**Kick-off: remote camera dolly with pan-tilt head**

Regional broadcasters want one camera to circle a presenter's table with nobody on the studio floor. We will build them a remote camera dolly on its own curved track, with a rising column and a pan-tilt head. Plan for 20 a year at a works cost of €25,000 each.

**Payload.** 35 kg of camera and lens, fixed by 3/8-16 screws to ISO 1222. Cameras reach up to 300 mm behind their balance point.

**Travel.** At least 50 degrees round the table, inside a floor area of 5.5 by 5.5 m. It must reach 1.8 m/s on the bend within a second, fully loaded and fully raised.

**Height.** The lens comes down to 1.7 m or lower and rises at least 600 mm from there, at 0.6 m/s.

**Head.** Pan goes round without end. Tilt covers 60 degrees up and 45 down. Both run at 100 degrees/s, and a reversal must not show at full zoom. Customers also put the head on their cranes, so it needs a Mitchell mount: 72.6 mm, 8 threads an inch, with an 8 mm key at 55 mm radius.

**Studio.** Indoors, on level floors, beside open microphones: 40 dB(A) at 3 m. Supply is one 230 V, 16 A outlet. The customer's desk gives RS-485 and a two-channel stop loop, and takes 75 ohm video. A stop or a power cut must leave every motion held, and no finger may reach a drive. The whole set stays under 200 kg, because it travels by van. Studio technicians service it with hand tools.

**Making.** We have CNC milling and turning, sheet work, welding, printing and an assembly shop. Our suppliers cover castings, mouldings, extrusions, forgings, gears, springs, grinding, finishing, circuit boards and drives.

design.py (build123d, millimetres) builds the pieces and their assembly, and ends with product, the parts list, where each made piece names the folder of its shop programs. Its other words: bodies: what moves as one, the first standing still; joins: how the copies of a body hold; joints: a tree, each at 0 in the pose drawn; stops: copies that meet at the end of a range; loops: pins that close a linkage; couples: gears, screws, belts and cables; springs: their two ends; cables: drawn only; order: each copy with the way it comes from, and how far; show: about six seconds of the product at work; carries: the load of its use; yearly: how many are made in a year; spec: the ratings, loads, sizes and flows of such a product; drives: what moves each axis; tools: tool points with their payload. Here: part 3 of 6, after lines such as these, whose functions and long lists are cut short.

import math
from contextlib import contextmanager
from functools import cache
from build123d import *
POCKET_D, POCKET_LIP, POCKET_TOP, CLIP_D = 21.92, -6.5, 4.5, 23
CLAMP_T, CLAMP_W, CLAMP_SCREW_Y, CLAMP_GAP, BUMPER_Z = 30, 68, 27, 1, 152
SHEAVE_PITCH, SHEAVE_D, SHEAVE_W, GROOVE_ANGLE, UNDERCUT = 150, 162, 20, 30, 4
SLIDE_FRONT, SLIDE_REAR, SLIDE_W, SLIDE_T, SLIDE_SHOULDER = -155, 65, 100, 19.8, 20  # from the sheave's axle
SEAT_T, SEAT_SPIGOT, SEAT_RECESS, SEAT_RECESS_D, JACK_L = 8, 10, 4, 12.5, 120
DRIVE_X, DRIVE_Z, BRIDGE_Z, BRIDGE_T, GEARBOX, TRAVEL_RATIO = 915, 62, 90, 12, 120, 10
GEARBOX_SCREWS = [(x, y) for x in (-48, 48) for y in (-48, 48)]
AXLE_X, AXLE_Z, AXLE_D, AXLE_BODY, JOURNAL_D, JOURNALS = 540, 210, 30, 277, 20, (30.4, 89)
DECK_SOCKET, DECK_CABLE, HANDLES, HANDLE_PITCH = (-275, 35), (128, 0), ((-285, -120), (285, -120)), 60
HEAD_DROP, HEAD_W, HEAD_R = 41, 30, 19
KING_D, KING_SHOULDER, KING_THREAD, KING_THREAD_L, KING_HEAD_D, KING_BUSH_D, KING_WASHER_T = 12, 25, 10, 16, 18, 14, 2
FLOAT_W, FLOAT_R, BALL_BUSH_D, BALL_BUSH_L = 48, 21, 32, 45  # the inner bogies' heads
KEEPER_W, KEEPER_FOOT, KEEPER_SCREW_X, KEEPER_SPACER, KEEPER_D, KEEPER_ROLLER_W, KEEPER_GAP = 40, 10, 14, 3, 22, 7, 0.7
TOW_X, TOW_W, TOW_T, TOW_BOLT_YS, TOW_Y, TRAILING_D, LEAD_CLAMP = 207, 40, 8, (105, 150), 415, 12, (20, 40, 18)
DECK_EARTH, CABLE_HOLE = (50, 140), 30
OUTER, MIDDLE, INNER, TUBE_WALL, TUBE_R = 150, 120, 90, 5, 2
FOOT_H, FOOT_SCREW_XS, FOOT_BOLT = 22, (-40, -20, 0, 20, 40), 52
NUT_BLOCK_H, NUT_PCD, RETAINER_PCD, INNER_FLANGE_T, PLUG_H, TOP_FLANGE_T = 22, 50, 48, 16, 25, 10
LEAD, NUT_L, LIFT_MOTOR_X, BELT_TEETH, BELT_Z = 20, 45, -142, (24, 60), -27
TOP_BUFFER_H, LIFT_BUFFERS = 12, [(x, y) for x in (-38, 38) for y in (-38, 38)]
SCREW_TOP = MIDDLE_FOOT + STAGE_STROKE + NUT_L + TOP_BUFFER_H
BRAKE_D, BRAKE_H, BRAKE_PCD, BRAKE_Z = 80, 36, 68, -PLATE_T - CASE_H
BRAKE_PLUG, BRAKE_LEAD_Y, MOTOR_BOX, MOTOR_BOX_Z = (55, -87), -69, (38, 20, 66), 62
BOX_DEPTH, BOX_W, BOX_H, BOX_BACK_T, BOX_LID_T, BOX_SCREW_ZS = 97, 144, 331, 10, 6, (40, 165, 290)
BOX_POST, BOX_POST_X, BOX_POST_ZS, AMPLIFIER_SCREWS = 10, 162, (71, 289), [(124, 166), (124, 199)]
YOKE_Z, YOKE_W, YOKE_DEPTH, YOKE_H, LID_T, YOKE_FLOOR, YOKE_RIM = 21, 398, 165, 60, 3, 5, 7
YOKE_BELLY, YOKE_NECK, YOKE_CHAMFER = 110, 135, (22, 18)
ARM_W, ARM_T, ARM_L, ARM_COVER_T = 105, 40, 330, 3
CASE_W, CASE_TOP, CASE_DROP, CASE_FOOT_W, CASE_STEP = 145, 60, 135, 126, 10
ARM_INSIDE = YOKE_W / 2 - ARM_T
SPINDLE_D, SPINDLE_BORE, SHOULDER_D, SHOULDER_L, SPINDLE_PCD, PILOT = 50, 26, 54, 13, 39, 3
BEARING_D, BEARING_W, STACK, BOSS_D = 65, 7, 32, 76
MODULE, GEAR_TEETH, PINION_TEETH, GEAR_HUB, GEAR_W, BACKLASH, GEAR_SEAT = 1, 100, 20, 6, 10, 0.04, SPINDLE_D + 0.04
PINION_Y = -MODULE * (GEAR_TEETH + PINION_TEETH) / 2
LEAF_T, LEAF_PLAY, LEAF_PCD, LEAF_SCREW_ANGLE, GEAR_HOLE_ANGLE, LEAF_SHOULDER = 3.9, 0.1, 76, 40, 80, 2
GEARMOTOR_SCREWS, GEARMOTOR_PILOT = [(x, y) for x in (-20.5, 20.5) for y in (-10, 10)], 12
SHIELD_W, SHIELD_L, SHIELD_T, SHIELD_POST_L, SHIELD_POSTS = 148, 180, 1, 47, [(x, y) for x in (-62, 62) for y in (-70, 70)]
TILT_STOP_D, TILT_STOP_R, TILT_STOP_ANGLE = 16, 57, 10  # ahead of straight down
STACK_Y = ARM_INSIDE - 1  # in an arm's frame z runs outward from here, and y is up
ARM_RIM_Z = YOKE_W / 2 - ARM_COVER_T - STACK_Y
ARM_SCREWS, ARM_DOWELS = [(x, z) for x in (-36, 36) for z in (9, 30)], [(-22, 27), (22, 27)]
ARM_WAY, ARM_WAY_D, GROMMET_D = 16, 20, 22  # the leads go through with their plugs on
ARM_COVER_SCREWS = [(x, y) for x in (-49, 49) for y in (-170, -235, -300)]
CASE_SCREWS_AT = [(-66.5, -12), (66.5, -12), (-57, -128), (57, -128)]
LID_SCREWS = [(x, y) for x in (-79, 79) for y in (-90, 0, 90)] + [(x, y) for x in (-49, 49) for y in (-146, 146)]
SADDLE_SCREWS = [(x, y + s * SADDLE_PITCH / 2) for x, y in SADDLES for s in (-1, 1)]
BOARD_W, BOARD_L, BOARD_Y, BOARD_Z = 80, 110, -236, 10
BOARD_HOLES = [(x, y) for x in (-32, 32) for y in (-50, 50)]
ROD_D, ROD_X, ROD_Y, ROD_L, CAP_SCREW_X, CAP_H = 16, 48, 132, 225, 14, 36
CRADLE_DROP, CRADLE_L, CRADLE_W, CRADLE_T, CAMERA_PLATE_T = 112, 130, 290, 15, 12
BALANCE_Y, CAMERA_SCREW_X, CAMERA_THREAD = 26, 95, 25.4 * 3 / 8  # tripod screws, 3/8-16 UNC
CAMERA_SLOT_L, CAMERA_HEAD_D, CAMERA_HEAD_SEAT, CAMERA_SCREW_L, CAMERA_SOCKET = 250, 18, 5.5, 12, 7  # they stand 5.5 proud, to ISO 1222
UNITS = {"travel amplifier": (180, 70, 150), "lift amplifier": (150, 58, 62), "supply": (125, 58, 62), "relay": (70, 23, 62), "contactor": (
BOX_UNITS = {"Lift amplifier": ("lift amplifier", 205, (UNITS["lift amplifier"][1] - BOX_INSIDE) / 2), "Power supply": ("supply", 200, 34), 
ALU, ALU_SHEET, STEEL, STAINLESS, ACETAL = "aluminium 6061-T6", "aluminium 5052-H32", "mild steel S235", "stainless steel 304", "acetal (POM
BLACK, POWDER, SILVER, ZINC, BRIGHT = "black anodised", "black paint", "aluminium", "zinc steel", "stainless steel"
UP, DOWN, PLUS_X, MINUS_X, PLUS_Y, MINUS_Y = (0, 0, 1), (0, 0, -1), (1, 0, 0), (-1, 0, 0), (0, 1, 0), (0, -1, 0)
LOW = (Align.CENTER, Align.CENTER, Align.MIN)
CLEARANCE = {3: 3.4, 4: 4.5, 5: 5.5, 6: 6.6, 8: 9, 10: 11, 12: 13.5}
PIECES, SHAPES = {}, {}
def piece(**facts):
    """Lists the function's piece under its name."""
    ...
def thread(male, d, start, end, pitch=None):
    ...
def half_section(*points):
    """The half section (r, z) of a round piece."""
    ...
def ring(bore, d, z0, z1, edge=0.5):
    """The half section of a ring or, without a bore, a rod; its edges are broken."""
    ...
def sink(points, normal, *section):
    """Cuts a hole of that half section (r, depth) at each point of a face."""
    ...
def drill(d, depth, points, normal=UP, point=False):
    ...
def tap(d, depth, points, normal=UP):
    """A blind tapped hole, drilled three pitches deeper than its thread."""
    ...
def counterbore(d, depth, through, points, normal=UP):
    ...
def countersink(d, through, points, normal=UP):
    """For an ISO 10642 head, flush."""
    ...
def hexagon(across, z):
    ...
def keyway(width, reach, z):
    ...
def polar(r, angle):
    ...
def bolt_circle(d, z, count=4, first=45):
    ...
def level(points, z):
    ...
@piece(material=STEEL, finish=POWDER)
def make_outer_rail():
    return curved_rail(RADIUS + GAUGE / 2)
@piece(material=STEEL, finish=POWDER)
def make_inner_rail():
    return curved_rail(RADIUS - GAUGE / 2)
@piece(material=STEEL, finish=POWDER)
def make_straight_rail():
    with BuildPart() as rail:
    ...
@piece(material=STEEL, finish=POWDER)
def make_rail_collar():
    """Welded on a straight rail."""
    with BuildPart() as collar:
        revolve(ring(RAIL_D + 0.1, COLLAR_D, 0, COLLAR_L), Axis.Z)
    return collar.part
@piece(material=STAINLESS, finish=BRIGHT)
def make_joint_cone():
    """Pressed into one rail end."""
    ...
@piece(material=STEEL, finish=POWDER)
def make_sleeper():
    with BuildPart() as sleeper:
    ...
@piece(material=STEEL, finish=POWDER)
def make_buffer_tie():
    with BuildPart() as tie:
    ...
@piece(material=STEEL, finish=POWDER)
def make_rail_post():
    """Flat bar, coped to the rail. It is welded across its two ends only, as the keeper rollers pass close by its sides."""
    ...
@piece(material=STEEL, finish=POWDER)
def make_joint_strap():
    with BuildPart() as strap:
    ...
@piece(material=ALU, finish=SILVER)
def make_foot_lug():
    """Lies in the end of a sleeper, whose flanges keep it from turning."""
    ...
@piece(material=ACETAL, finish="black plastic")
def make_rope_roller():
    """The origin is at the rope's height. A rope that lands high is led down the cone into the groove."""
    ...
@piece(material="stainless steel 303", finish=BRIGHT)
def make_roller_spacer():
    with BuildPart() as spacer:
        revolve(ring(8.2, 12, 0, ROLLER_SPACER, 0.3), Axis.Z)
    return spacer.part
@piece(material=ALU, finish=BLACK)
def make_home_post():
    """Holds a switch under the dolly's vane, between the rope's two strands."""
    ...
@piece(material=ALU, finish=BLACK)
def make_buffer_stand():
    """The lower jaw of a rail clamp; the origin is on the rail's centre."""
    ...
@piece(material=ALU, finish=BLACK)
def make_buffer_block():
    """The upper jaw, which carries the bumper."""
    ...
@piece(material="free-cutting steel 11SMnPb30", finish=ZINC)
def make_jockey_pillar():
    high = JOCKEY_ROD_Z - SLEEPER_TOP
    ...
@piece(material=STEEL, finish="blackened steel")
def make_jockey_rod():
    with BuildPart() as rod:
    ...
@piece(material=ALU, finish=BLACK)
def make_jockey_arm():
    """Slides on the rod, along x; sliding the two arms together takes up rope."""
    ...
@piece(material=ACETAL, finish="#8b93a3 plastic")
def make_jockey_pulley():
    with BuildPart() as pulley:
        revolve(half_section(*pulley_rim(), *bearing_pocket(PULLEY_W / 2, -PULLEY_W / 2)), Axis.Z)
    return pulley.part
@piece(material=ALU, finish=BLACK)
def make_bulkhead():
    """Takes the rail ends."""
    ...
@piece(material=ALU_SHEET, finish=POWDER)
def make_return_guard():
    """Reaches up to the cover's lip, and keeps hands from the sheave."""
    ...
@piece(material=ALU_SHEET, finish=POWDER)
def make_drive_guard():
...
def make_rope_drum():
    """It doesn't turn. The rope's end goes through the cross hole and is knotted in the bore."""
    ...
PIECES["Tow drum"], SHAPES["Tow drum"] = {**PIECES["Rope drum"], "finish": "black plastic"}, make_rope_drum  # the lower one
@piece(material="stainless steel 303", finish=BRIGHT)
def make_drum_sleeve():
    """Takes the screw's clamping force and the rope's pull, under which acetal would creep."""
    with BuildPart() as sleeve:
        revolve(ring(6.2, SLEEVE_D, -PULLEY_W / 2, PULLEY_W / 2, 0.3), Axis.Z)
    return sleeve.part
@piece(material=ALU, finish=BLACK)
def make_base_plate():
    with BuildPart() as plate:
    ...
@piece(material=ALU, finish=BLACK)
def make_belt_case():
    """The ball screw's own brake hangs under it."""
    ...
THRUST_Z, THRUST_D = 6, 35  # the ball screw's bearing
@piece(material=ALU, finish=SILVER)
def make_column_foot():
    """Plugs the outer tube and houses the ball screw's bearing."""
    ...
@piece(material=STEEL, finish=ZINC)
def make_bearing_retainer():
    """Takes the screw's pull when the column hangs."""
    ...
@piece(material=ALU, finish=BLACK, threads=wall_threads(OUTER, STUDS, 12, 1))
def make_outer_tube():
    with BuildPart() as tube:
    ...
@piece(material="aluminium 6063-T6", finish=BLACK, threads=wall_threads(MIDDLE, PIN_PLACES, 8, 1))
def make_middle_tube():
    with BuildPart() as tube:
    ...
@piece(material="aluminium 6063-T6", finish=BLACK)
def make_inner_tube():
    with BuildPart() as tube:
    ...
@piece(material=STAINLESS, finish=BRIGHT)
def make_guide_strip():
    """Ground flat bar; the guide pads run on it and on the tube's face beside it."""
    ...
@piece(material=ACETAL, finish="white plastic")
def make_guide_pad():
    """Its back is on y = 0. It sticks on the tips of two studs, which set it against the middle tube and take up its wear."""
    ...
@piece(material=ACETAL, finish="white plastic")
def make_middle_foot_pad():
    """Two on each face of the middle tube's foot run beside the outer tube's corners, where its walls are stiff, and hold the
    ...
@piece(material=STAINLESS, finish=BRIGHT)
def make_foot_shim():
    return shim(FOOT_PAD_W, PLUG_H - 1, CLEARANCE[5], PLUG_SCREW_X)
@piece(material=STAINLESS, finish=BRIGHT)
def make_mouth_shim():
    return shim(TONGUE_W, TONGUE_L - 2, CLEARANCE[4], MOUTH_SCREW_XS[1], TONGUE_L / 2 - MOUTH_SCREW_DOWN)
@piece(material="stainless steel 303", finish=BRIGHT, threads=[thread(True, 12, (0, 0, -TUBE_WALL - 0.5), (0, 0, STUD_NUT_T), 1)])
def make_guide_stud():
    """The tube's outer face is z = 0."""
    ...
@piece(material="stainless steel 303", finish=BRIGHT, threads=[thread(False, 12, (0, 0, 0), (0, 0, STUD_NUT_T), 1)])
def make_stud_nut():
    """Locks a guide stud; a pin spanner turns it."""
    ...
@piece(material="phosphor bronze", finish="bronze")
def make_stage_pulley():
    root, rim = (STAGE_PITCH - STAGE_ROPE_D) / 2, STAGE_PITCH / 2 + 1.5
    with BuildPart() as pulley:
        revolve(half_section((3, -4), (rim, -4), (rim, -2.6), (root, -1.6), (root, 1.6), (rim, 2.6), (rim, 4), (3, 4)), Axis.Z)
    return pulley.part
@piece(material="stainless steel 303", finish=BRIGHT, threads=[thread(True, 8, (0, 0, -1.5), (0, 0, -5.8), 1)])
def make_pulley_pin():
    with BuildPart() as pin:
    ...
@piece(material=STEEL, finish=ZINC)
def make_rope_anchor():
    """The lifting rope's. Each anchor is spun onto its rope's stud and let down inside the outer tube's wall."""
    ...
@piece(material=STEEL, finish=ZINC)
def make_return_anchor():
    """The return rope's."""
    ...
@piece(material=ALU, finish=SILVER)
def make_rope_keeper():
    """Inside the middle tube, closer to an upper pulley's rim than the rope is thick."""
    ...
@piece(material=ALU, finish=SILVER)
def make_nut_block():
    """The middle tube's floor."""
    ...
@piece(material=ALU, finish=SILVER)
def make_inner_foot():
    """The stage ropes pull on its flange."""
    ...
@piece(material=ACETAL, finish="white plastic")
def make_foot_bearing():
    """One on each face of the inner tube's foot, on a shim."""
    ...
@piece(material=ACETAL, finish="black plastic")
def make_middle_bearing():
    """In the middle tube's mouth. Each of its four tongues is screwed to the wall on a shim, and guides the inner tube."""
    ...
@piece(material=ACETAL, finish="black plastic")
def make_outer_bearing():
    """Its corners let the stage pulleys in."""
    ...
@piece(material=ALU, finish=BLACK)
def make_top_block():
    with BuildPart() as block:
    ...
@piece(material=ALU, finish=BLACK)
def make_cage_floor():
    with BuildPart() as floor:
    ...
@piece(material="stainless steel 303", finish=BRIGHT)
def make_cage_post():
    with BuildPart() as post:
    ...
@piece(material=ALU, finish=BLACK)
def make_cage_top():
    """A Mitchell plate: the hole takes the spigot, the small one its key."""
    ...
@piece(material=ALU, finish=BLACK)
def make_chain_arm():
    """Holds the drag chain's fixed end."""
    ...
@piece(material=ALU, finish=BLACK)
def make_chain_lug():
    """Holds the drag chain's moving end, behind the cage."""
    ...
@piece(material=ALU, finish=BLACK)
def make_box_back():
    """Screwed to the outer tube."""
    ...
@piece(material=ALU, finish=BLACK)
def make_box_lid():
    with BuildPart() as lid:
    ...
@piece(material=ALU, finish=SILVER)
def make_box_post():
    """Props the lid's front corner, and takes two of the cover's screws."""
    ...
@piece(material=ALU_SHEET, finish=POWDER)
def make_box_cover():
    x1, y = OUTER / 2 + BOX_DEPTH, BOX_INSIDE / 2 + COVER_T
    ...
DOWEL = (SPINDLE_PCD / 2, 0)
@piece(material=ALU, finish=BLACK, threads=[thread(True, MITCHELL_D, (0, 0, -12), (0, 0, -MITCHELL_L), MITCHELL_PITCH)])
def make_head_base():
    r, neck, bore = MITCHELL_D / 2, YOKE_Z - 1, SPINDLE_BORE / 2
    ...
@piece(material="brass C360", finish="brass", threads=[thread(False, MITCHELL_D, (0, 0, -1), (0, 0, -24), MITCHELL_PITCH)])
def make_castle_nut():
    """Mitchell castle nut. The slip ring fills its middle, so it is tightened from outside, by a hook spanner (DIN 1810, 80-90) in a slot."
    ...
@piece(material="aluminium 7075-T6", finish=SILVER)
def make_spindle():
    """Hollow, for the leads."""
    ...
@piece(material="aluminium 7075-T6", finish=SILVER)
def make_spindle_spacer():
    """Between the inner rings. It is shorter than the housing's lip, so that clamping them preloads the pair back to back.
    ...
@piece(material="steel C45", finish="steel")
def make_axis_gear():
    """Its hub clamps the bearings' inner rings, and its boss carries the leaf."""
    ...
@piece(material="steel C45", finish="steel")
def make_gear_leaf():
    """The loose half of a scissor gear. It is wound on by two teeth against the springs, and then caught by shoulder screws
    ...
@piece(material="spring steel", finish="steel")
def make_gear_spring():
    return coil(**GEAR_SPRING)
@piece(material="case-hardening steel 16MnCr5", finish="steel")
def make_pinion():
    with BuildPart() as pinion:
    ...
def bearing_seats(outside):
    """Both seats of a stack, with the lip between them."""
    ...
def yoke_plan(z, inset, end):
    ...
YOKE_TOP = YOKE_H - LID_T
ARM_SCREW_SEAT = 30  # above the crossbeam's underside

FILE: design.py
@piece(material=ALU, finish=BLACK)
def make_crossbeam():
    end = YOKE_W / 2
    with BuildPart() as beam:
        extrude(yoke_plan(0, 0, end), YOKE_H)
        with Locations((0, 0, YOKE_TOP)):
            Box(YOKE_DEPTH, 2 * ARM_INSIDE, LID_T, align=LOW, mode=Mode.SUBTRACT)
        with BuildSketch(Plane.YZ):
            for s in (-1, 1):
                Polygon((s * end, 0), (s * end, YOKE_CHAMFER[1]), (s * (end - YOKE_CHAMFER[0]), 0), align=None)
        extrude(amount=ARM_W, both=True, mode=Mode.SUBTRACT)
        extrude(yoke_plan(YOKE_FLOOR, YOKE_RIM, ARM_INSIDE - 3), YOKE_H, mode=Mode.SUBTRACT)
        for floor, reach in ((YOKE_FLOOR, ARM_WAY + 2), (YOKE_CHAMFER[1], ARM_WAY + ARM_WAY_D / 2)):  # the ways up into the arms
            with BuildSketch(Plane.XY.offset(floor)):
                RectangleRounded(38, 2 * (STACK_Y + reach), 8.5)
            extrude(amount=YOKE_H, mode=Mode.SUBTRACT)
        Cylinder(BOSS_D / 2, STACK, align=LOW)
        bearing_seats(0)
        drill(3, YOKE_FLOOR, level([(x, y + s * PINION_Y) for x, y in GEARMOTOR_SCREWS for s in (-1, 1)] + SHIELD_POSTS, YOKE_FLOOR))
        drill(GEARMOTOR_PILOT, 3, [(0, PINION_Y, YOKE_FLOOR)])
        tap(3, 7, level(LID_SCREWS, YOKE_TOP))
        for s in (-1, 1):
            counterbore(6, ARM_SCREW_SEAT, YOKE_H, [(x, s * (STACK_Y + z), 0) for x, z in ARM_SCREWS], DOWN)
            drill(5, 8, [(x, s * (STACK_Y + z), YOKE_H) for x, z in ARM_DOWELS], point=True)
    return beam.part


@piece(material=ALU, finish=SILVER)
def make_crossbeam_lid():
    with BuildPart() as lid:
        extrude(yoke_plan(0, 0, ARM_INSIDE - 0.4), LID_T)
        drill(GROMMET_D, LID_T, [(0, 0, LID_T)])
        countersink(3, LID_T, level(LID_SCREWS, LID_T))
        drill(3, LID_T, level(SADDLE_SCREWS, LID_T))
    return lid.part


@piece(material=ALU_SHEET, finish=SILVER)
def make_gear_shield():
    """A false floor over the pan gear and its pinion."""
    with BuildPart() as shield:
        with BuildSketch():
            RectangleRounded(SHIELD_W, SHIELD_L, 10)
            Circle(SPINDLE_BORE / 2, mode=Mode.SUBTRACT)
        extrude(amount=SHIELD_T)
        drill(CLEARANCE[3], SHIELD_T, level(SHIELD_POSTS, SHIELD_T))
    return shield.part


def case_outline(z, inside=False):
    """The rounded head of an arm, which its silver cover shares."""
    side, top, under = (11, YOKE_RIM, 14) if inside else (0, 0, 0)
    r, knee, bottom = CASE_W / 2 - side, -85, under - CASE_DROP
    centre = CASE_TOP - top - r
    foot = r - (CASE_W - CASE_FOOT_W) / 2 * (knee - bottom) / (knee + CASE_DROP)
    with BuildSketch(Plane.XY.offset(z)) as outline:
        Polygon((-r, centre), (-r, knee), (-foot, bottom), (foot, bottom), (r, knee), (r, centre), align=None)
        with Locations((0, centre)):
            Circle(r)
        fillet([v for v in outline.vertices() if abs(v.Y - knee) < 0.01], 200 - side)
        fillet(outline.vertices().group_by(Axis.Y)[0], 8.5 if inside else 5)
    return outline.sketch


TILT_STOP = (*polar(TILT_STOP_R, 270 - TILT_STOP_ANGLE), ARM_INSIDE - STACK_Y - CASE_STEP)


@piece(material=ALU, finish=BLACK)
def make_arm():
    """The tilt axis is z, outward; left and right arm are alike."""
    inner, floor = ARM_INSIDE - STACK_Y, YOKE_FLOOR
    with BuildPart() as arm:
        extrude(case_outline(inner - CASE_STEP), ARM_RIM_Z - inner + CASE_STEP)
        with BuildSketch(Plane.XY.offset(inner)) as leg:
            half = [(ARM_W / 2, -ARM_L), (ARM_W / 2, -CASE_DROP), (CASE_FOOT_W / 2 - 4, -CASE_DROP), (CASE_FOOT_W / 2 - 4, 5 - CASE_DROP)]
            Polygon(*half, *[(-x, y) for x, y in reversed(half)], align=None)
            fillet([v for v in leg.vertices() if abs(abs(v.X) - ARM_W / 2) < 0.01 and v.Y > -ARM_L], 4.5)
        extrude(amount=ARM_RIM_Z - inner)
        extrude(case_outline(floor - CASE_STEP, inside=True), ARM_T + CASE_STEP, mode=Mode.SUBTRACT)
        with BuildSketch(Plane.XY.offset(floor)):
            with Locations((0, 20 - ARM_L)):
                RectangleRounded(ARM_W - 2 * YOKE_RIM, ARM_L - CASE_DROP + 20, 8.5, align=(Align.CENTER, Align.MIN))
        extrude(amount=ARM_T, mode=Mode.SUBTRACT)
        with BuildSketch(Plane.XY.offset(floor - CASE_STEP)) as pad:
            Circle(BOSS_D / 2 + 2)
            with Locations((0, PINION_Y + 20)):
                RectangleRounded(52, 72, 4)
            fillet([v for v in pad.vertices() if abs(v.Y + 30) < 3], 8.5)
        extrude(amount=CASE_STEP)
        Cylinder(BOSS_D / 2, STACK, align=LOW)
        with Locations(*[(x, y + BOARD_Y, floor) for x, y in BOARD_HOLES]):
            Cylinder(3.5, BOARD_Z - floor, align=LOW)
        bearing_seats(inner - CASE_STEP)
        tap(3, 6, [(x, y + PINION_Y, floor) for x, y in GEARMOTOR_SCREWS])
        drill(GEARMOTOR_PILOT, 3, [(0, PINION_Y, floor)])
        tap(6, 9, [TILT_STOP], DOWN)
        tap(3, 5.5, [(x, y + BOARD_Y, BOARD_Z) for x, y in BOARD_HOLES])
        tap(3, 8, level(ARM_COVER_SCREWS + CASE_SCREWS_AT, ARM_RIM_Z))
        tap(6, 12, [(x, -ARM_L, z) for x, z in ARM_SCREWS], MINUS_Y)
        drill(5, 9, [(x, -ARM_L, z) for x, z in ARM_DOWELS], MINUS_Y, point=True)
        drill(ARM_WAY_D, 22, [(0, -ARM_L, ARM_WAY)], MINUS_Y)
    return arm.part


@piece(material=ALU, finish=BLACK)
def make_arm_cover():
    with BuildPart() as cover:
        with BuildSketch():
            with Locations((0, -ARM_L + 0.3)):
                RectangleRounded(ARM_W, ARM_L - CASE_DROP - 0.6, 1.5, align=(Align.CENTER, Align.MIN))
        extrude(amount=ARM_COVER_T)
        drill(CLEARANCE[3], ARM_COVER_T, level(ARM_COVER_SCREWS, ARM_COVER_T))
    return cover.part


LEAD_COVER_T, GEAR_COVER_T, COVER_EDGE, COVER_SKIN, COVER_SCREW_SEAT, BULGE_W, BULGE_H = 10, 15, 3, 2.5, 5, 54, 6


def cover_shell(thickness):
    extrude(case_outline(0), thickness)
    fillet(faces().sort_by(Axis.Z)[-1].edges(), COVER_EDGE)
    extrude(case_outline(0, inside=True), thickness - COVER_SKIN, mode=Mode.SUBTRACT)
    counterbore(3, thickness - COVER_SCREW_SEAT, thickness, level(CASE_SCREWS_AT, thickness))


@piece(material=ALU, finish=SILVER)
def make_lead_cover():
    """The right arm's: the camera's leads go in through its hole."""
    with BuildPart() as cover:
        cover_shell(LEAD_COVER_T)
        drill(44, LEAD_COVER_T, [(0, 0, LEAD_COVER_T)])
    return cover.part


@piece(material=ALU, finish=SILVER)
def make_gear_cover():
    """The left arm's, with a raised boss over the pinion."""
    with BuildPart() as cover:
        cover_shell(GEAR_COVER_T)
        with BuildSketch(Plane.XY.offset(GEAR_COVER_T)) as boss:
            with Locations((0, COVER_EDGE + 1 - CASE_DROP)):
                Rectangle(BULGE_W, 95, align=(Align.CENTER, Align.MIN))
            fillet(boss.vertices().group_by(Axis.Y)[-1], BULGE_W / 2 - 1)
            fillet(boss.vertices().group_by(Axis.Y)[0], 5)
        extrude(amount=BULGE_H)
        fillet(faces().sort_by(Axis.Z)[-1].edges(), COVER_EDGE)
        with BuildSketch(Plane.XY.offset(GEAR_COVER_T - COVER_SKIN)):
            with Locations((0, PINION_Y - 19)):
                SlotOverall(74, BULGE_W - 14, rotation=90)
        extrude(amount=BULGE_H, mode=Mode.SUBTRACT)
    return cover.part


ROD_Z = ROD_Y - STACK_Y  # in an arm's frame
CLAMP_BACK = PILOT - SHOULDER_L


@piece(material=ALU, finish=BLACK)
def make_cradle_clamp():
    """On the inner end of a tilt spindle; the cradle's rods lie in its two grooves, and its wings meet the tilt stop."""
    face = ROD_Z + CLAMP_GAP / 2
    with BuildPart() as clamp:
        with BuildSketch(Plane.XY.offset(face)) as outline:
            Circle(34)
            RectangleRounded(2 * (ROD_X + CAP_SCREW_X + 7), CAP_H, 3)
            fillet([v for v in outline.vertices() if abs(v.X) < 33 and abs(v.Y) > 1], 6.5)
        extrude(amount=CLAMP_BACK - face)
        drill(ROD_D, CAP_H, [(x, CAP_H / 2, ROD_Z) for x in (-ROD_X, ROD_X)], PLUS_Y)
        sink([(0, 0, CLAMP_BACK)], UP, (SHOULDER_D / 2 + 0.02, 0), (SHOULDER_D / 2 + 0.02, PILOT), (SPINDLE_BORE / 2, PILOT), (SPINDLE_BORE / 2, CLAMP_BACK - face))
        counterbore(5, 4.5, CLAMP_BACK - face, bolt_circle(SPINDLE_PCD, face), DOWN)
        drill(4, CLAMP_BACK - face, [(*DOWEL, face)], DOWN)
        drill(5, CLAMP_BACK - face, [(x + s * CAP_SCREW_X, 0, face) for x in (-ROD_X, ROD_X) for s in (-1, 1)], DOWN)
    return clamp.part


CAP_T = 13


@piece(material=ALU, finish=BLACK)
def make_rod_cap():
    with BuildPart() as cap:
        with Locations((0, 0, -CLAMP_GAP / 2)):
            Box(2 * (CAP_SCREW_X + 7), CAP_H, CAP_T, align=(Align.CENTER, Align.CENTER, Align.MAX))
        drill(ROD_D, CAP_H, [(0, CAP_H / 2, 0)], PLUS_Y)
        counterbore(5, 5, CAP_T, [(s * CAP_SCREW_X, 0, -CLAMP_GAP / 2 - CAP_T) for s in (-1, 1)], DOWN)
    return cap.part


@piece(material="aluminium 7075-T6", finish=SILVER)
def make_cradle_rod():
    """The rods slide in their clamps to bring the camera's centre of mass onto the tilt axis; a washer on top keeps each from sliding out."""
    with BuildPart() as rod:
        revolve(ring(0, ROD_D, 0, ROD_L, 1), Axis.Z)
        tap(8, 18, [(0, 0, 0)], DOWN)
        tap(6, 12, [(0, 0, ROD_L)])
    return rod.part


RODS = [(x, y) for x in (-ROD_X, ROD_X) for y in (-ROD_Y, ROD_Y)]


@piece(material=ALU, finish=BLACK)
def make_cradle():
    """The camera plate slides along its slots, for balance fore and aft."""
    with BuildPart() as cradle:
        with BuildSketch():
            RectangleRounded(CRADLE_L, CRADLE_W, 12)
            with Locations((0, -BALANCE_Y), (0, BALANCE_Y)):
                SlotCenterToCenter(80, CLEARANCE[8], mode=Mode.SUBTRACT)
            with Locations((0, -82), (0, 82)):
                RectangleRounded(84, 66, 12, mode=Mode.SUBTRACT)
        extrude(amount=-CRADLE_T)
        counterbore(8, 6, CRADLE_T, level(RODS, -CRADLE_T), DOWN)
    return cradle.part


@piece(material=ALU, finish=BLACK)
def make_camera_plate():
    """The camera screws' heads lie sunk in its slot, and pass over the cradle."""
    with BuildPart() as plate:
        with BuildSketch():
            RectangleRounded(290, 80, 10)
            SlotCenterToCenter(CAMERA_SLOT_L, 10, mode=Mode.SUBTRACT)
        extrude(amount=CAMERA_PLATE_T)
        with BuildSketch():
            SlotCenterToCenter(CAMERA_SLOT_L, CAMERA_HEAD_D + 1)
        extrude(amount=CAMERA_HEAD_SEAT, mode=Mode.SUBTRACT)
        drill(8, CAMERA_PLATE_T, [(0, y, CAMERA_PLATE_T) for y in (-BALANCE_Y, BALANCE_Y)])
    return plate.part


@piece(material="FR4", finish="green plastic")
def make_axis_board():
    """Servo controller and H-bridge of one axis."""
    with BuildPart() as board:
        with BuildSketch():
            RectangleRounded(BOARD_W, BOARD_L, 2)
        extrude(amount=1.6)
        drill(3.2, 1.6, level(BOARD_HOLES, 1.6))
    return board.part


# ---------------------------------------------------------------- bought parts
# A screw that has no lock nut is set with medium threadlocker; the clamp and camera screws, which are worked in use, stay dry
# "material" is that of a part's body; its studs, windings and contacts are steel, copper or brass
CAP_HEADS = {3: (5.5, 2.5), 4: (7, 3), 5: (8.5, 4), 6: (10, 5), 8: (13, 6)}
BUTTON_HEADS = {3: (5.7, 2), 4: (7.6, 2.5), 5: (9.5, 3), 6: (10.5, 4), 8: (14, 5)}
SCREWS = {"Cap screw": ("ISO4762", "blackened steel"), "Deck bolt": ("ISO4762", BRIGHT), "Button screw": ("ISO7380", BRIGHT), "Cover screw": ("ISO7380", "blackened steel"), "Sunk screw": ("ISO10642", "blackened steel"), "Set screw": ("ISO4026", "blackened steel")}

def standard(name, make, **facts):
    """Lists a bought part that comes in sizes."""
    PIECES[name], SHAPES[name] = facts, cache(make)
    return name


def make_screw(norm, d, length):
    r, tip = d / 2, min(0.12 * d, 0.6)
    if norm == "ISO4762":
        head, key, top = [(r, 0), (CAP_HEADS[d][0] / 2, 0), (CAP_HEADS[d][0] / 2, 0.9 * d), (0.45 * CAP_HEADS[d][0], d)], CAP_HEADS[d][1], d
    elif norm == "ISO7380":
        rim, key, top = BUTTON_HEADS[d][0] / 2, BUTTON_HEADS[d][1], 0.55 * d
        head = [(r, 0), (rim, 0), (rim, 0.08 * d), (0.85 * rim, 0.3 * d), (0.46 * rim, top)]
    else:
        head, key, top = [(r, -0.62 * d), (1.12 * d, 0)] if norm == "ISO10642" else [(r, 0)], d * (0.62 if norm == "ISO10642" else 0.5), 0
    with BuildPart() as screw:
        revolve(half_section((0, -length), (r - tip, -length), (r, tip - length), *head, (0, top)), Axis.Z)
        extrude(hexagon(key, top), -0.38 * d, mode=Mode.SUBTRACT)
    return screw.part


def screw(kind, d, length):
    norm, finish = SCREWS[kind]
    return standard(f"{kind} M{d}x{length}", lambda: make_screw(norm, d, length), bought=f"{norm} M{d}x{length}", finish=finish)


def make_nut(d, across, high):
    with BuildPart() as nut:
        extrude(hexagon(across, 0), high)
        drill(d, high, [(0, 0, high)])
    return nut.part


def make_lock_nut(d, across, high, collar, whole):
    with BuildPart() as nut:
        extrude(hexagon(across, 0), high)
        revolve(ring(0, collar, high, whole, 0), Axis.Z)
        drill(d, whole, [(0, 0, whole)])
    return nut.part


def make_ring(bore, d, z0, z1, edge=0):
    with BuildPart() as part:
        revolve(ring(bore, d, z0, z1, edge), Axis.Z)
    return part.part


def make_shoulder_screw(d, length, stud_d, stud_l, head_d, head_h):
    r, stud, head, tip = d / 2 - 0.02, stud_d / 2, head_d / 2, -length - stud_l
    with BuildPart() as part:
        revolve(half_section((0, tip), (stud - 0.6, tip), (stud, tip + 0.6), (stud, -length), (r, -length), (r, 0), (head, 0), (head, head_h - 0.7), (head - 0.7, head_h), (0, head_h)), Axis.Z)
        extrude(hexagon(d / 2, head_h), -4, mode=Mode.SUBTRACT)
    return part.part


@piece(bought="low-head shoulder screw 4x2 M3, with locking patch", finish=BRIGHT, material=STAINLESS, grams=1, threads=[thread(True, 3, (0, 0, -LEAF_SHOULDER), (0, 0, -LEAF_SHOULDER - 4))])
def make_leaf_screw():
    tip = -LEAF_SHOULDER - 4
    with BuildPart() as part:
        revolve(half_section((0, tip), (1.2, tip), (1.5, tip + 0.3), (1.5, -LEAF_SHOULDER), (2, -LEAF_SHOULDER), (2, 0), (3.5, 0), (3.5, 2), (0, 2)), Axis.Z)
        extrude(hexagon(2, 2), -1.5, mode=Mode.SUBTRACT)
    return part.part


@piece(bought=f"ISO4017 M12x{JACK_L}", finish=ZINC)
def make_jack_screw():
    with BuildPart() as bolt:
        revolve(half_section((0, -JACK_L), (5.4, -JACK_L), (6, 0.6 - JACK_L), (6, 0), (0, 0)), Axis.Z)
        extrude(hexagon(18, 0), 7.5)
    return bolt.part


@piece(bought=f"hexagon spacer M3x{SHIELD_POST_L}, male and female", finish="nickel", material="brass C360", grams=10, threads=[thread(True, 3, (0, 0, 0), (0, 0, -YOKE_FLOOR)), thread(False, 3, (0, 0, SHIELD_POST_L), (0, 0, SHIELD_POST_L - 8))])
def make_shield_post():
    with BuildPart() as post:
        extrude(hexagon(5.5, 0), SHIELD_POST_L)
        revolve(ring(0, 3, -YOKE_FLOOR, 0, 0), Axis.Z)
        drill(3, 8, [(0, 0, SHIELD_POST_L)])
    return post.part


def bearing(name, bought, bore, d, width, inner, grams):
    """Outer and inner ring; the seals lie a little below the faces."""

    def outer_ring():
        r, land = inner / 2 + 0.02, (inner + 2 * d) / 6
        with BuildPart() as part:
            revolve(half_section((r, 0.4), (land, 0.4), (land, 0), (d / 2 - 0.3, 0), (d / 2, 0.3), (d / 2, width - 0.3), (d / 2 - 0.3, width), (land, width), (land, width - 0.4), (r, width - 0.4)), Axis.Z)
        return part.part

    facts = dict(bought=bought, finish="steel", material="bearing steel 100Cr6")
    return standard(f"{name} outer ring", outer_ring, grams=0.6 * grams, **facts), standard(f"{name} inner ring", lambda: make_ring(bore, inner, 0, width), grams=0.4 * grams, **facts)


WHEEL_BEARING = bearing("Wheel bearing", "double-row ball bearing 30/8-2RS 8x22x11", 8, 22, 11, 12.5, 20)
SHEAVE_BEARING = bearing("Sheave bearing", "BEARING 6004", 20, 42, 12, 27, 69)
THRUST_BEARING = bearing("Thrust bearing", "double-row angular contact ball bearing 3202-2RS 15x35x16", 15, THRUST_D, FOOT_H - THRUST_Z, 22, 66)
AXIS_BEARING = bearing("Axis bearing", "sealed ball bearing 61810-2RS 50x65x7", SPINDLE_D, BEARING_D, BEARING_W, 55, 52)
KEEPER_BEARING = bearing("Keeper roller", "BEARING 608", 8, KEEPER_D, KEEPER_ROLLER_W, 12.5, 12)
standard("Ball bush", lambda: make_ring(JOURNAL_D + 0.03, BALL_BUSH_D, -BALL_BUSH_L, 0, 0.4), bought="sealed ball bush 20x32x45, for stroke and rotation", finish="steel", material="bearing steel 100Cr6", grams=125)
standard("Nut M4", lambda: make_nut(4, 7, 3.2), bought="ISO4032 M4", finish=ZINC)
standard("Jack nut", lambda: make_nut(12, 18, 6), bought="ISO4035 M12", finish=ZINC)
standard("Lock nut M8", lambda: make_lock_nut(8, 13, 6.8, 12.2, 9.2), bought="ISO7040 M8", finish=ZINC)
standard("Switch nut", lambda: make_nut(8, 13, 4), bought="ISO4035 M8x1", finish="nickel")
standard("Nut M10", lambda: make_nut(10, 16, 8.4), bought="ISO4032 M10", finish=ZINC)
standard("Gland nut", lambda: make_nut(16, 22, 4), bought="gland lock nut M16x1.5", finish="nickel", material="brass C360", grams=6, threads=[thread(False, 16, (0, 0, 0), (0, 0, 4), 1.5)])
standard("Inlet nut", lambda: make_nut(25, 30, 4), bought="lock nut M25x1.5", finish="nickel", material="brass C360", grams=10, threads=[thread(False, 25, (0, 0, 0), (0, 0, 4), 1.5)])
standard("Mains nut", lambda: make_nut(20, 24, 3.5), bought="lock nut M20x1.5", finish="nickel", material="brass C360", grams=7, threads=[thread(False, 20, (0, 0, 0), (0, 0, 3.5), 1.5)])
standard("Bearing nut", lambda: make_nut(15, 21, 5), bought="precision lock nut M15x1", finish="blackened steel", material="steel C45", grams=9, threads=[thread(False, 15, (0, 0, 0), (0, 0, 5), 1)])
standard("Washer M6", lambda: make_ring(6.4, 12, 0, 1.6), bought="ISO7089 M6", finish=ZINC)
standard("Thick washer", lambda: make_ring(6.4, 17, 0, 3), bought="thick washer DIN 7349 6.4x17x3", finish=ZINC, material=STEEL, grams=4.6)
standard("Washer M8", lambda: make_ring(8.4, 16, 0, 1.6), bought="ISO7089 M8", finish=BRIGHT)
standard("Keeper washer", lambda: make_ring(5.3, 15, 0, 1.2), bought="large washer ISO 7093 5.3x15x1.2", finish=ZINC, material=STEEL, grams=1.5)
standard("Pinion washer", lambda: make_ring(3.2, 12, 0, 1), bought="large washer 3.2x12x1", finish=ZINC, material=STEEL, grams=1)
standard("Rod washer", lambda: make_ring(6.4, 20, 0, 1.5), bought="large washer 6.4x20x1.5", finish=BRIGHT, material=STAINLESS, grams=3)
standard("Axle washer", lambda: make_ring(8.4, 26, 0, 2), bought="large washer 8.4x26x2", finish=ZINC, material=STEEL, grams=7)
standard("End washer", lambda: make_ring(8.4, 32, 0, 3), bought="shaft end washer 8.4x32x3", finish=ZINC, material=STEEL, grams=17)
standard("Axle bush", lambda: make_ring(JOURNAL_D + 0.04, JOURNAL_D + 3.04, -HEAD_W / 2, HEAD_W / 2, 0.4), bought="polymer plain bush 20x23x30", finish="grey plastic", material=ACETAL, grams=4)
for d, length in ((4, 12), (5, 16), (8, 16)):
    standard(f"Dowel {d}x{length}", lambda d=d, length=length: make_ring(0, d, 0, length, 0.4), bought=f"ISO2338 {d}x{length}", finish="steel")
standard("Slide screw", lambda: make_shoulder_screw(10, SLIDE_SHOULDER, 8, 13, 16, 7), bought=f"shoulder screw ISO 7379 10x{SLIDE_SHOULDER} M8, with locking patch", finish=BRIGHT, material=STAINLESS, grams=27, threads=[thread(True, 8, (0, 0, -SLIDE_SHOULDER), (0, 0, -SLIDE_SHOULDER - 13))])
# Tightened to 25 N m on a hard washer, which keeps its narrow shoulder from sinking into the aluminium
standard("King pin", lambda: make_shoulder_screw(KING_D, KING_SHOULDER, KING_THREAD, KING_THREAD_L, KING_HEAD_D, 9), bought=f"shoulder screw ISO 7379 {KING_D}x{KING_SHOULDER} M{KING_THREAD}, 12.9, with locking patch", finish="blackened steel", material="alloy steel 42CrMo4", grams=48, threads=[thread(True, KING_THREAD, (0, 0, -KING_SHOULDER), (0, 0, -KING_SHOULDER - KING_THREAD_L))])
standard("King washer", lambda: make_ring(10.5, 20, 0, KING_WASHER_T), bought="hardened washer ISO 7089 M10, 300 HV", finish="blackened steel", material="steel C45", grams=3.6)


def revolved(*points):
    with BuildPart() as part:
        revolve(half_section(*points), Axis.Z)
    return part.part


@piece(bought="circlip DIN 472 22x1", finish="blackened steel", material="spring steel", grams=1, flexible=True)
def make_circlip():
    with BuildPart() as clip:
        revolve(ring(18.6, CLIP_D - 0.04, 0, 1, 0), Axis.Z, 315)
    return clip.part


def earth_tag(bore, d):
    """A toothed ring with a crimp barrel on x."""
    reach = d / 2 + 9.5
    with BuildPart() as tag:
        Cylinder(d / 2, 1, align=LOW)
        Box(reach, 4, 1, align=(Align.MIN, Align.CENTER, Align.MIN))
        with Locations((reach, 0, 0)):
            Box(7, 4, 4, align=(Align.MAX, Align.CENTER, Align.MIN))
        drill(bore, 1, [(0, 0, 1)])
    return tag.part


standard("Earth tag", lambda: earth_tag(4.3, 9), bought="earth ring terminal M4, toothed, for 1.5 mm2", finish="nickel", material="brass C260", grams=1)
for d in (20, 25):
    standard(f"Earth tag M{d}", lambda d=d: earth_tag(d + 0.4, d + 9), bought=f"earth ring terminal M{d}, toothed, for 1.5 mm2", finish="nickel", material="brass C260", grams=4)


@piece(bought=f"flanged polymer bush {KING_D}x{KING_BUSH_D}x{KING_SHOULDER - 1}", finish="grey plastic", material=ACETAL, grams=1.6)
def make_king_bush():
    bore, r, tip = KING_D / 2 + 0.02, KING_BUSH_D / 2 + 0.02, 2 - KING_SHOULDER
    return revolved((bore, tip), (r - 0.3, tip), (r, tip + 0.5), (r, 0), (10, 0), (10, 1), (bore, 1))


@piece(bought="star knob screw M10x76", finish=SILVER, material=STAINLESS, grams=75, threads=[thread(True, 10, (0, 0, 4), (0, 0, 72))])
def make_foot_spindle():
    with BuildPart() as spindle:
        revolve(half_section((0, 4), (4.4, 4), (5, 4.6), (5, 72), (8, 72), (8, 80), (22, 86), (22, 92), (19, 94), (0, 94)), Axis.Z)
        drill(12, 14, bolt_circle(48, 94, 6))
    return spindle.part


@piece(bought="levelling pad 40 with M10 socket and rubber sole", finish="black rubber", material="PA6-GF30", grams=25, threads=[thread(False, 10, (0, 0, 13), (0, 0, 4))])
def make_foot_pad():
    return revolved((0, 0), (20, 0), (20, 5), (9, 11), (9, 13), (5, 13), (5, 3), (0, 3))


@piece(bought="machine foot 54 with M10x35 stud", finish="black plastic", material="PA6-GF30", grams=60, threads=[thread(True, 10, (0, 0, 11), (0, 0, 42))])
def make_housing_foot():
    return revolved((0, 0), (27, 0), (27, 6), (10, 11), (5, 11), (5, 41.4), (4.4, 42), (0, 42))


@piece(bought="rubber buffer 34x48 with M8 stud", finish="black rubber", material="rubber NR", grams=65, threads=[thread(True, 8, (0, 0, 0), (0, 0, -14))])
def make_bumper():
    return revolved((0, -14), (3.4, -14), (4, -13.4), (4, 0), (17, 0), (17, 20), (14, 45), (11, 48), (0, 48))


@piece(bought="rubber buffer 25x26 with M6 stud, 110 N/mm", finish="black rubber", material="rubber NR", grams=22, threads=[thread(True, 6, (0, 0, 0), (0, 0, -10))])
def make_lift_buffer():
    return revolved((0, -10), (2.4, -10), (3, -9.4), (3, 0), (12.5, 0), (12.5, 24), (11, 26), (0, 26))


standard("Top buffer", lambda: make_ring(20.1, 32, -TOP_BUFFER_H, 0, 1), bought="urethane buffer ring 32x20x12", finish="black rubber", material="rubber", grams=7)


@piece(bought="stop bolt M6 with urethane-tyred steel head 16x8", finish="black plastic", material="steel C45", grams=9, threads=[thread(True, 6, (0, 0, 0), (0, 0, -7.5))])
def make_tilt_stop():
    with BuildPart() as stop:
        revolve(half_section((0, -7.5), (2.4, -7.5), (3, -6.9), (3, 0), (TILT_STOP_D / 2, 0), (TILT_STOP_D / 2, 7.5), (TILT_STOP_D / 2 - 0.5, 8), (0, 8)), Axis.Z)
        extrude(hexagon(4, 8), -4, mode=Mode.SUBTRACT)
    return stop.part


@piece(bought="swage stud M5 for 2.5 mm wire rope", finish=BRIGHT, material="stainless steel 316", grams=3, threads=[thread(True, 5, (0, 0, 0), (0, 0, -7.5))])
def make_rope_stud():
    return revolved((0, -7.5), (2, -7.5), (2.5, -7), (2.5, 10), (2, 12), (0, 12))


@piece(bought="inductive proximity switch M8x1 24 V PNP, 3 mm on all metals", finish="nickel", material="brass C360", grams=15, threads=[thread(True, 8, (0, 0, 0), (0, 0, 32), 1)])
def make_proximity_switch():
    return revolved((0, 0), (3.5, 0), (4, 0.5), (4, 32), (3, 32), (3, 36), (0, 36))


@piece(bought="GLAND M16", finish="black plastic")
def make_gland():
    with BuildPart() as gland:
        revolve(half_section((5.5, -8), (8, -8), (8, 0), (7.6, 0), (7.6, 5.5), (10.6, 5.5), (10.6, 19), (7.6, 25), (5.5, 25)), Axis.Z)
        extrude(hexagon(19, 0), 3.5)
        drill(11, 33, [(0, 0, 25)])
    return gland.part


def panel_socket(d):
    return revolved((0, -18), (d / 2 - 2, -18), (d / 2 - 2, -10), (d / 2, -10), (d / 2, 0), (d / 2 + 4, 0), (d / 2 + 4, 3), (d / 2 - 1, 3), (d / 2 - 1, 14), (d / 2 - 3, 14), (d / 2 - 3, 4), (0, 4))


SOCKET_THREAD = [thread(True, 20, (0, 0, 0), (0, 0, -10), 1.5)]
standard("Mains inlet", lambda: panel_socket(20), bought="locking panel inlet M20, 230 V 16 A, with earth", finish="black plastic", material="PA6 V0", grams=35, threads=SOCKET_THREAD)
standard("Control socket", lambda: panel_socket(20), bought="locking panel socket M20, hybrid: RS-485, two-channel stop loop and 75 ohm video", finish="nickel", material="brass C360", grams=45, threads=SOCKET_THREAD)
HYBRID, HYBRID_BORE = "230 V 10 A with earth, RS-485, stop loop and 75 ohm video", 19
for name, kind in (("Dolly inlet", "inlet"), ("Dolly outlet", "outlet")):
    standard(name, lambda: panel_socket(25), bought=f"hybrid panel {kind} M25: {HYBRID}", finish="black plastic", material="PA6 V0", grams=60, threads=[thread(True, 25, (0, 0, 0), (0, 0, -10), 1.5), thread(False, HYBRID_BORE, (0, 0, 14), (0, 0, 4), 1)])
TRAILING_PLUG_L = 70


@piece(bought=f"hybrid cable plug with screw lock and cord grip: {HYBRID}", finish="black plastic", material="PA6 V0", grams=70, threads=[thread(True, HYBRID_BORE, (0, 0, 14), (0, 0, 5), 1)])
def make_trailing_plug():
    """In its socket's frame."""
    return revolved((0, 5), (HYBRID_BORE / 2, 5), (HYBRID_BORE / 2, 14), (14, 14), (14, 32), (12, 34), (12, 56), (8, TRAILING_PLUG_L), (0, TRAILING_PLUG_L))


@piece(bought="split cable clamp for 12, with rubber insert", finish="black plastic", material="PA6-GF30", grams=15)
def make_lead_clamp():
    long, _, high = LEAD_CLAMP
    with BuildPart() as clamp:
        Box(*LEAD_CLAMP, align=LOW)
        drill(TRAILING_D, long, [(long / 2, 0, high / 2)], PLUS_X)
        drill(CLEARANCE[5], high, level(CLAMP_SCREWS, high))
    return clamp.part


@piece(bought="snap bush 30 x 20, bore 24", finish="black plastic", material="PA6 V0", grams=6)
def make_lead_bush():
    r = CABLE_HOLE / 2
    return revolved((12, -20), (r - 0.5, -20), (r + 0.02, -19), (r + 0.02, 0), (r + 3, 0), (r + 3, 2), (13, 2), (12, 1))


@piece(bought="M12 panel connector, 4 pole, with its plug", finish="nickel", material="brass C360", grams=35, threads=[thread(True, 12, (0, 0, 0), (0, 0, -6), 1)])
def make_brake_plug():
    return revolved((0, -6), (6, -6), (6, 0), (7.5, 0), (7.5, 3), (6, 3), (6, 8), (7, 8), (7, 22), (6, 23), (6, 36), (3.5, 45), (0, 45))


HEAD_PLUG_L = 20


@piece(bought="hybrid plug M20: 3 x 15 A, RS-485 and 75 ohm video", finish="nickel", material="brass C360", grams=45, threads=[thread(True, 20, (0, 0, 0), (0, 0, -8), 1)])
def make_head_plug():
    return revolved((0, -8), (10, -8), (10, 0), (13, 0), (13, 10), (11, 12), (9, HEAD_PLUG_L), (0, HEAD_PLUG_L))


@piece(bought="drag chain end fitting M20 with right-angle connector", finish="black paint", material=ALU, grams=60, threads=[thread(True, 20, (0, 0, 0), (0, 0, -12), 1.5)])
def make_chain_end():
    return revolved((0, -22), (9, -22), (9, -12), (10, -12), (10, 0), (14, 0), (14, 22), (11, 26), (0, 26))


@piece(bought="lashing handle, 60 between its M5 screws", finish=BRIGHT, material=STAINLESS, grams=24)
def make_deck_handle():
    with BuildPart() as handle:
        with BuildSketch(Plane.XZ):
            half = [(HANDLE_PITCH / 2 + 7, 0), (HANDLE_PITCH / 2 + 7, 3), (23, 3), (18, 14)]
            Polygon(*half, *[(-x, z) for x, z in reversed(half)], (-21, 0), (-16, 11), (16, 11), (21, 0), align=None)
        extrude(amount=6, both=True)
        drill(CLEARANCE[5], 3, [(s * HANDLE_PITCH / 2, 0, 3) for s in (-1, 1)])
    return handle.part


# The lift amplifier's side is screwed to the box's cover, which cools it
AMPLIFIER_HOLES = [(z - BOX_UNITS["Lift amplifier"][1], UNITS["lift amplifier"][1] / 2, x - OUTER / 2 - BOX_BACK_T) for x, z in AMPLIFIER_SCREWS]


def make_unit(kind):
    """A cased unit on two tabs, with a terminal block at each end and fins if it runs warm."""
    length, width, high = UNITS[kind]
    with BuildPart() as unit:
        Box(length + 24, min(width, 30), 3, align=LOW)
        Box(length, width, high, align=LOW)
        drill(CLEARANCE[4], 3, level(unit_screws(kind, 0, 0), 3))
        if width > 30:
            with Locations((0, 0, high)), GridLocations(0, width / 6, 1, 5):
                Box(length - 50, 4, 10, mode=Mode.SUBTRACT)
        with Locations((0, 0, high)), GridLocations(length - 14, 0, 2, 1):
            Box(12, width - 4, 6, align=LOW)
        if kind == "lift amplifier":
            drill(3, 8, AMPLIFIER_HOLES, PLUS_Y)
    return unit.part


for name, kind, bought, grams, finish in (
    ("Travel amplifier", "travel amplifier", "servo amplifier 230 V 2 kW, 11 A, 33 A peak, with fuse, safe torque off and brake output", 1900, "grey plastic"),
    ("Lift amplifier", "lift amplifier", "servo amplifier 110/230 V 1 kW, 5 A, 15 A peak, with fuse, safe torque off, brake output and braking resistor", 1000, "grey plastic"),
    ("Power supply", "supply", "power supply 110/230 V to 24 V 240 W, 15 A peak, with fuse", 750, SILVER),
    ("Safety relay", "relay", "two-channel safety relay 24 V with delayed contacts", 180, "yellow plastic"),
    ("Contactor", "contactor", "DC contactor 24 V 30 A, two poles in series, with mirror contact", 140, "grey plastic"),
    ("Braking resistor", "resistor", "braking resistor 40 ohm 200 W with thermal switch", 300, SILVER),
):
    standard(name, lambda kind=kind: make_unit(kind), bought=bought, grams=grams, finish=finish, material="PA6 V0" if kind in ("relay", "contactor") else ALU)
PIECES["Lift amplifier"]["threads"] = [thread(False, 3, p, Vector(p) - (0, 8, 0)) for p in AMPLIFIER_HOLES]


def servo_case(flange, length, pilot, shaft):
    """The flange's face is z = 0; the shaft points down."""
    with BuildPart() as case:
        with BuildSketch():
            RectangleRounded(flange, flange, 5)
        extrude(amount=12)
        with BuildSketch(Plane.XY.offset(12)):
            RegularPolygon(flange / 2, 8, major_radius=False, rotation=22.5)
            with PolarLocations(flange / 2, 4, 45):
                Rectangle(0.06 * flange, 0.2 * flange, mode=Mode.SUBTRACT)
            with PolarLocations(flange / 2, 4), GridLocations(0, flange / 8, 1, 3):
                Rectangle(3, 3, mode=Mode.SUBTRACT)
        extrude(amount=length - 30)
        revolve(ring(0, flange, length - 18, length, 3), Axis.Z)
        revolve(ring(0, pilot, -3, 0, 0), Axis.Z)
        with Locations((-flange / 2, 0, 0.68 * length)):
            Box(52, 28, 26)
        sink([(0, 0, -3)], DOWN, (shaft / 2 + 0.05, 0), (shaft / 2 + 0.05, 25), (flange / 4 + 0.3, 25), (flange / 4 + 0.3, 0.6 * length))
    return case.part


def servo_rotor(flange, length, shaft, reach, key):
    with BuildPart() as rotor:
        revolve(half_section((0, -reach), (shaft / 2 - 1, -reach), (shaft / 2, 1 - reach), (shaft / 2, 22.2), (flange / 4, 22.2), (flange / 4, 0.6 * length - 3.2), (0, 0.6 * length - 3.2)), Axis.Z)
        extrude(keyway(key, shaft / 2 + 2.5, 3 - reach), 18)
    return rotor.part


LIFT_SERVO = dict(bought="AC servo motor 80 flange, 230 V 1 kW, 3.2 N m, 9.5 peak, 3000 rpm, with brake and absolute encoder")
LIFT_MOTOR_L, TRAVEL_MOTOR_L, ADAPTER = 208, 235, GEARBOX / 2 + 35
TRAVEL_SERVO = dict(bought="AC servo motor 130 flange, 230 V 2 kW, 6.4 N m, 19 peak, 3000 rpm, 6000 at most, with absolute encoder and a brake built to slip, at 3.45 N m at most")
PLUG_AT = (-53, 0, 0.68 * LIFT_MOTOR_L + 13)


@piece(**LIFT_SERVO, material=ALU, finish="#2a2c2b paint", grams=3000, threads=[thread(False, 6, p, (*p[:2], 12)) for p in bolt_circle(90, 0)] + [thread(False, 20, PLUG_AT, Vector(PLUG_AT) - (0, 0, 10), 1.5)])
def make_lift_motor():
    with BuildPart() as motor:
        add(servo_case(80, LIFT_MOTOR_L, 70, 19))
        with BuildSketch(Plane.XZ.offset(36)):  # terminal box, with its lid
            with Locations((0, MOTOR_BOX_Z)):
                RectangleRounded(MOTOR_BOX[0], MOTOR_BOX[2], 4)
        extrude(amount=MOTOR_BOX[1])
        with BuildSketch(Plane.XZ.offset(36 + MOTOR_BOX[1])):
            with Locations((0, MOTOR_BOX_Z)):
                RectangleRounded(MOTOR_BOX[0] - 3, MOTOR_BOX[2] - 3, 3)
        extrude(amount=3)
        drill(6, 12, bolt_circle(90, 12))
        drill(20, 10, [PLUG_AT])
    return motor.part


@piece(**LIFT_SERVO, material="steel C45", finish="steel", grams=900)
def make_lift_rotor():
    return servo_rotor(80, LIFT_MOTOR_L, 19, 38, 6)


@piece(bought="hybrid servo plug M20: motor, brake and encoder", finish="nickel", material="brass C360", grams=90, threads=[thread(True, 20, (0, 0, 0), (0, 0, -8), 1.5)])
def make_motor_plug():
    return revolved((0, -8), (10, -8), (10, 0), (12, 0), (12, 16), (10, 18), (10, 40), (8, 52), (0, 52))


@piece(**TRAVEL_SERVO, material=ALU, finish="#2a2c2b paint", grams=6800)
def make_travel_motor():
    with BuildPart() as motor:
        add(servo_case(130, TRAVEL_MOTOR_L, 110, 22))
        drill(CLEARANCE[8], 12, bolt_circle(145, 12))
    return motor.part


@piece(**TRAVEL_SERVO, material="steel C45", finish="steel", grams=2400)
def make_travel_rotor():
    return servo_rotor(130, TRAVEL_MOTOR_L, 22, 45, 8)


# The gearbox stands on z = 0 with its output down; its input lies along x
BEVEL = dict(bought="hypoid gearbox 10:1, size 120, 110 N m, 3 arc min")
INPUT_Z = GEARBOX / 2 + 5
ADAPTER_HOLES = [(ADAPTER, y, INPUT_Z + z) for y, z, _ in bolt_circle(145, 0)]
OUTPUT_END = DRIVE_Z - SHEAVE_W / 2 - BRIDGE_Z - BRIDGE_T + 0.3

@piece(**BEVEL, material=ALU, finish="#3a5f8f paint", grams=4200, threads=[thread(False, 8, (x, y, 0), (x, y, 16)) for x, y in GEARBOX_SCREWS] + [thread(False, 8, p, Vector(p) - (16, 0, 0)) for p in ADAPTER_HOLES])
def make_gearbox():
    with BuildPart() as box:
        Box(GEARBOX, GEARBOX, GEARBOX, align=LOW)
        chamfer(box.edges().filter_by(Axis.Z), 4)
        with BuildSketch(Plane.YZ.offset(ADAPTER)):
            with Locations((0, INPUT_Z)):
                RectangleRounded(130, 130, 5)
        extrude(amount=GEARBOX / 2 - ADAPTER)
        revolve(ring(0, 80, -4, 0, 0), Axis.Z)
        drill(30.1, 44, [(0, 0, -4)], DOWN)
        sink([(ADAPTER, 0, INPUT_Z)], PLUS_X, (55.02, 0), (55.02, 4), (20.05, 4), (20.05, 55), (26.05, 55), (26.05, ADAPTER - 15.1))
        drill(30.1, 50, [(0, 0, 40)], DOWN)
        drill(8, 16, level(GEARBOX_SCREWS, 0), DOWN)
        drill(8, 16, ADAPTER_HOLES, PLUS_X)
    return box.part


@piece(**BEVEL, material="steel C45", finish="steel", grams=900, threads=[thread(False, 8, (0, 0, OUTPUT_END), (0, 0, OUTPUT_END + 20))])
def make_gearbox_output():
    with BuildPart() as shaft:
        revolve(half_section((0, OUTPUT_END), (11.7, OUTPUT_END), (12.5, OUTPUT_END + 0.8), (12.5, OUTPUT_END + 31.7), (15, OUTPUT_END + 31.7), (15, 89.8), (0, 89.8)), Axis.Z)
        extrude(keyway(8, 15.5, OUTPUT_END + 3), 25)
        drill(8, 20, [(0, 0, OUTPUT_END)], DOWN)
    return shaft.part


@piece(**BEVEL, material="steel C45", finish="steel", grams=500)
def make_gearbox_input():
    """In the motor's frame: a keyed hollow shaft."""
    with BuildPart() as sleeve:
        revolve(half_section((0, 15.3 - ADAPTER), (26, 15.3 - ADAPTER), (26, -55.2), (20, -55.2), (20, -6), (11, -6), (11, -47), (0, -47)), Axis.Z)
        extrude(keyway(8, 14.3, -47), 41, mode=Mode.SUBTRACT)
    return sleeve.part


BALL_SCREW = dict(bought="ball screw 20x20, 520 long, machined ends, with flanged nut", material="bearing steel 100Cr6", finish="steel")


SCREW_END, NUT_SCREW_SEAT = BRAKE_Z - 22, -4.5


@piece(**BALL_SCREW, grams=1160, threads=[thread(True, 15, (0, 0, -4), (0, 0, THRUST_Z), 1), thread(False, 8, (0, 0, SCREW_TOP), (0, 0, SCREW_TOP - 18))])
def make_ball_screw():
    with BuildPart() as shaft:
        revolve(half_section((0, SCREW_END), (5.5, SCREW_END), (6, SCREW_END + 0.5), (6, -16), (7, -16), (7, -4), (7.5, -4), (7.5, FOOT_H), (10, FOOT_H), (10, SCREW_TOP), (0, SCREW_TOP)), Axis.Z)
        for z in (BELT_Z - 8, SCREW_END + 2):
            extrude(keyway(4, 7.2, z), 16)
        drill(8, 18, [(0, 0, SCREW_TOP)])
    return shaft.part


@piece(**BALL_SCREW, grams=450)
def make_ball_nut():
    with BuildPart() as nut:
        revolve(half_section((10.03, -10), (31, -10), (31, 0), (19.5, 0), (19.5, NUT_L - 1), (18.5, NUT_L), (10.03, NUT_L)), Axis.Z)
        counterbore(5, 10 + NUT_SCREW_SEAT, 10, bolt_circle(NUT_PCD, -10), DOWN)
    return nut.part


# On the screw itself, beyond the belt: 75 kg on the column turn the screw back with 4.9 N m
SCREW_BRAKE = dict(bought="power-off brake 24 V 18 W, 9 N m, 80 x 36, bore 12", material="steel C45")


@piece(**SCREW_BRAKE, finish="blackened steel", grams=850)
def make_screw_brake():
    """Its face is on z = 0."""
    with BuildPart() as brake:
        revolve(half_section((12.05, 0), (BRAKE_D / 2, 0), (BRAKE_D / 2, 1 - BRAKE_H), (BRAKE_D / 2 - 1, -BRAKE_H), (0, -BRAKE_H), (0, -24), (12.05, -24)), Axis.Z)
        counterbore(4, 3, BRAKE_H, bolt_circle(BRAKE_PCD, -BRAKE_H), DOWN)
    return brake.part


@piece(**SCREW_BRAKE, finish="steel", grams=55)
def make_brake_hub():
    with BuildPart() as hub:
        revolve(ring(12, 24, -23.8, -0.2), Axis.Z)
        extrude(keyway(4, 7.9, 0), -24, mode=Mode.SUBTRACT)
    return hub.part


BELT_RADII = [5 * teeth / (2 * math.pi) - 0.57 for teeth in BELT_TEETH]  # HTD 5M, over the teeth


def timing_pulley(k, bore, key):
    r = BELT_RADII[k]
    with BuildPart() as pulley:
        with BuildSketch():
            Circle(r)
            with PolarLocations(r - 0.6, BELT_TEETH[k]):
                Circle(1.55, mode=Mode.SUBTRACT)
        extrude(amount=11, both=True)
        if k == 0:
            for z in (-11, 9):
                revolve(ring(0, 2 * r + 7, z, z + 2, 0), Axis.Z)
        drill(bore, 22, [(0, 0, 11)])
        extrude(keyway(key, bore / 2 + 0.45 * key + 0.1, -11), 22, mode=Mode.SUBTRACT)
        drill(4, r, [(-r, 0, 0)], MINUS_X)
    return pulley.part


standard("Motor pulley", lambda: timing_pulley(0, 19, 6), bought="timing pulley HTD 5M, 24 teeth, 15 wide, bore 19", finish="steel", material="steel C45", grams=130, threads=[thread(False, 4, (-BELT_RADII[0], 0, 0), (-9.5, 0, 0))])
standard("Screw pulley", lambda: timing_pulley(1, 12, 4), bought="timing pulley HTD 5M, 60 teeth, 15 wide, bore 12", finish=SILVER, material=ALU, grams=380, threads=[thread(False, 4, (-BELT_RADII[1], 0, 0), (-6, 0, 0))])


@piece(bought="timing belt HTD 500-5M, 15 wide", finish="black rubber", material="rubber CR", grams=28)
def make_lift_belt():
    with BuildPart() as belt:
        with BuildSketch():
            for grow, mode in ((1.6, Mode.ADD), (0, Mode.SUBTRACT)):
                small, large = [r + grow for r in BELT_RADII]
                lean = math.degrees(math.acos((large - small) / LIFT_MOTOR_X))
                a, b = [polar(large, s * lean) for s in (1, -1)]
                c, d = [Vector(*polar(small, s * lean)) + (LIFT_MOTOR_X, 0) for s in (-1, 1)]
                with BuildLine():
                    ThreePointArc(a, (large, 0), b)
                    Line(b, c)
                    ThreePointArc(c, (LIFT_MOTOR_X - small, 0), d)
                    Line(d, a)
                make_face(mode=mode)
        extrude(amount=7.5, both=True)
    return belt.part


GEARMOTOR = dict(bought="right-angle servo gearmotor 24 V 60 W, 3000 rpm, 30:1, 4.6 N m, 9.5 peak, 3 arc min, with encoder and brake", material="steel C45")
GEARMOTOR_H = STACK + GEAR_HUB - YOKE_FLOOR - 1


@piece(**GEARMOTOR, finish="#33363a paint", grams=540)
def make_gearmotor():
    """Its foot is on z = 0 with a pilot under it, its output up, its motor along -y."""
    with BuildPart() as motor:
        Box(50, 32, 4, align=LOW)
        Box(32, 32, GEARMOTOR_H, align=LOW)
        revolve(ring(0, GEARMOTOR_PILOT - 0.02, -2, 0.5, 0.3), Axis.Z)
        with BuildSketch(Plane.XY.offset(GEARMOTOR_H / 2)):
            Polygon((0, -16), (15.7, -16), (15.7, -44), (14.5, -44), (14.5, -90), (15.5, -90), (15.5, -108), (0, -108), align=None)
        revolve(axis=Axis((0, 0, GEARMOTOR_H / 2), PLUS_Y))
        drill(10.1, 20, [(0, 0, GEARMOTOR_H)])
        drill(CLEARANCE[3], 4, level(GEARMOTOR_SCREWS, 4))
    return motor.part
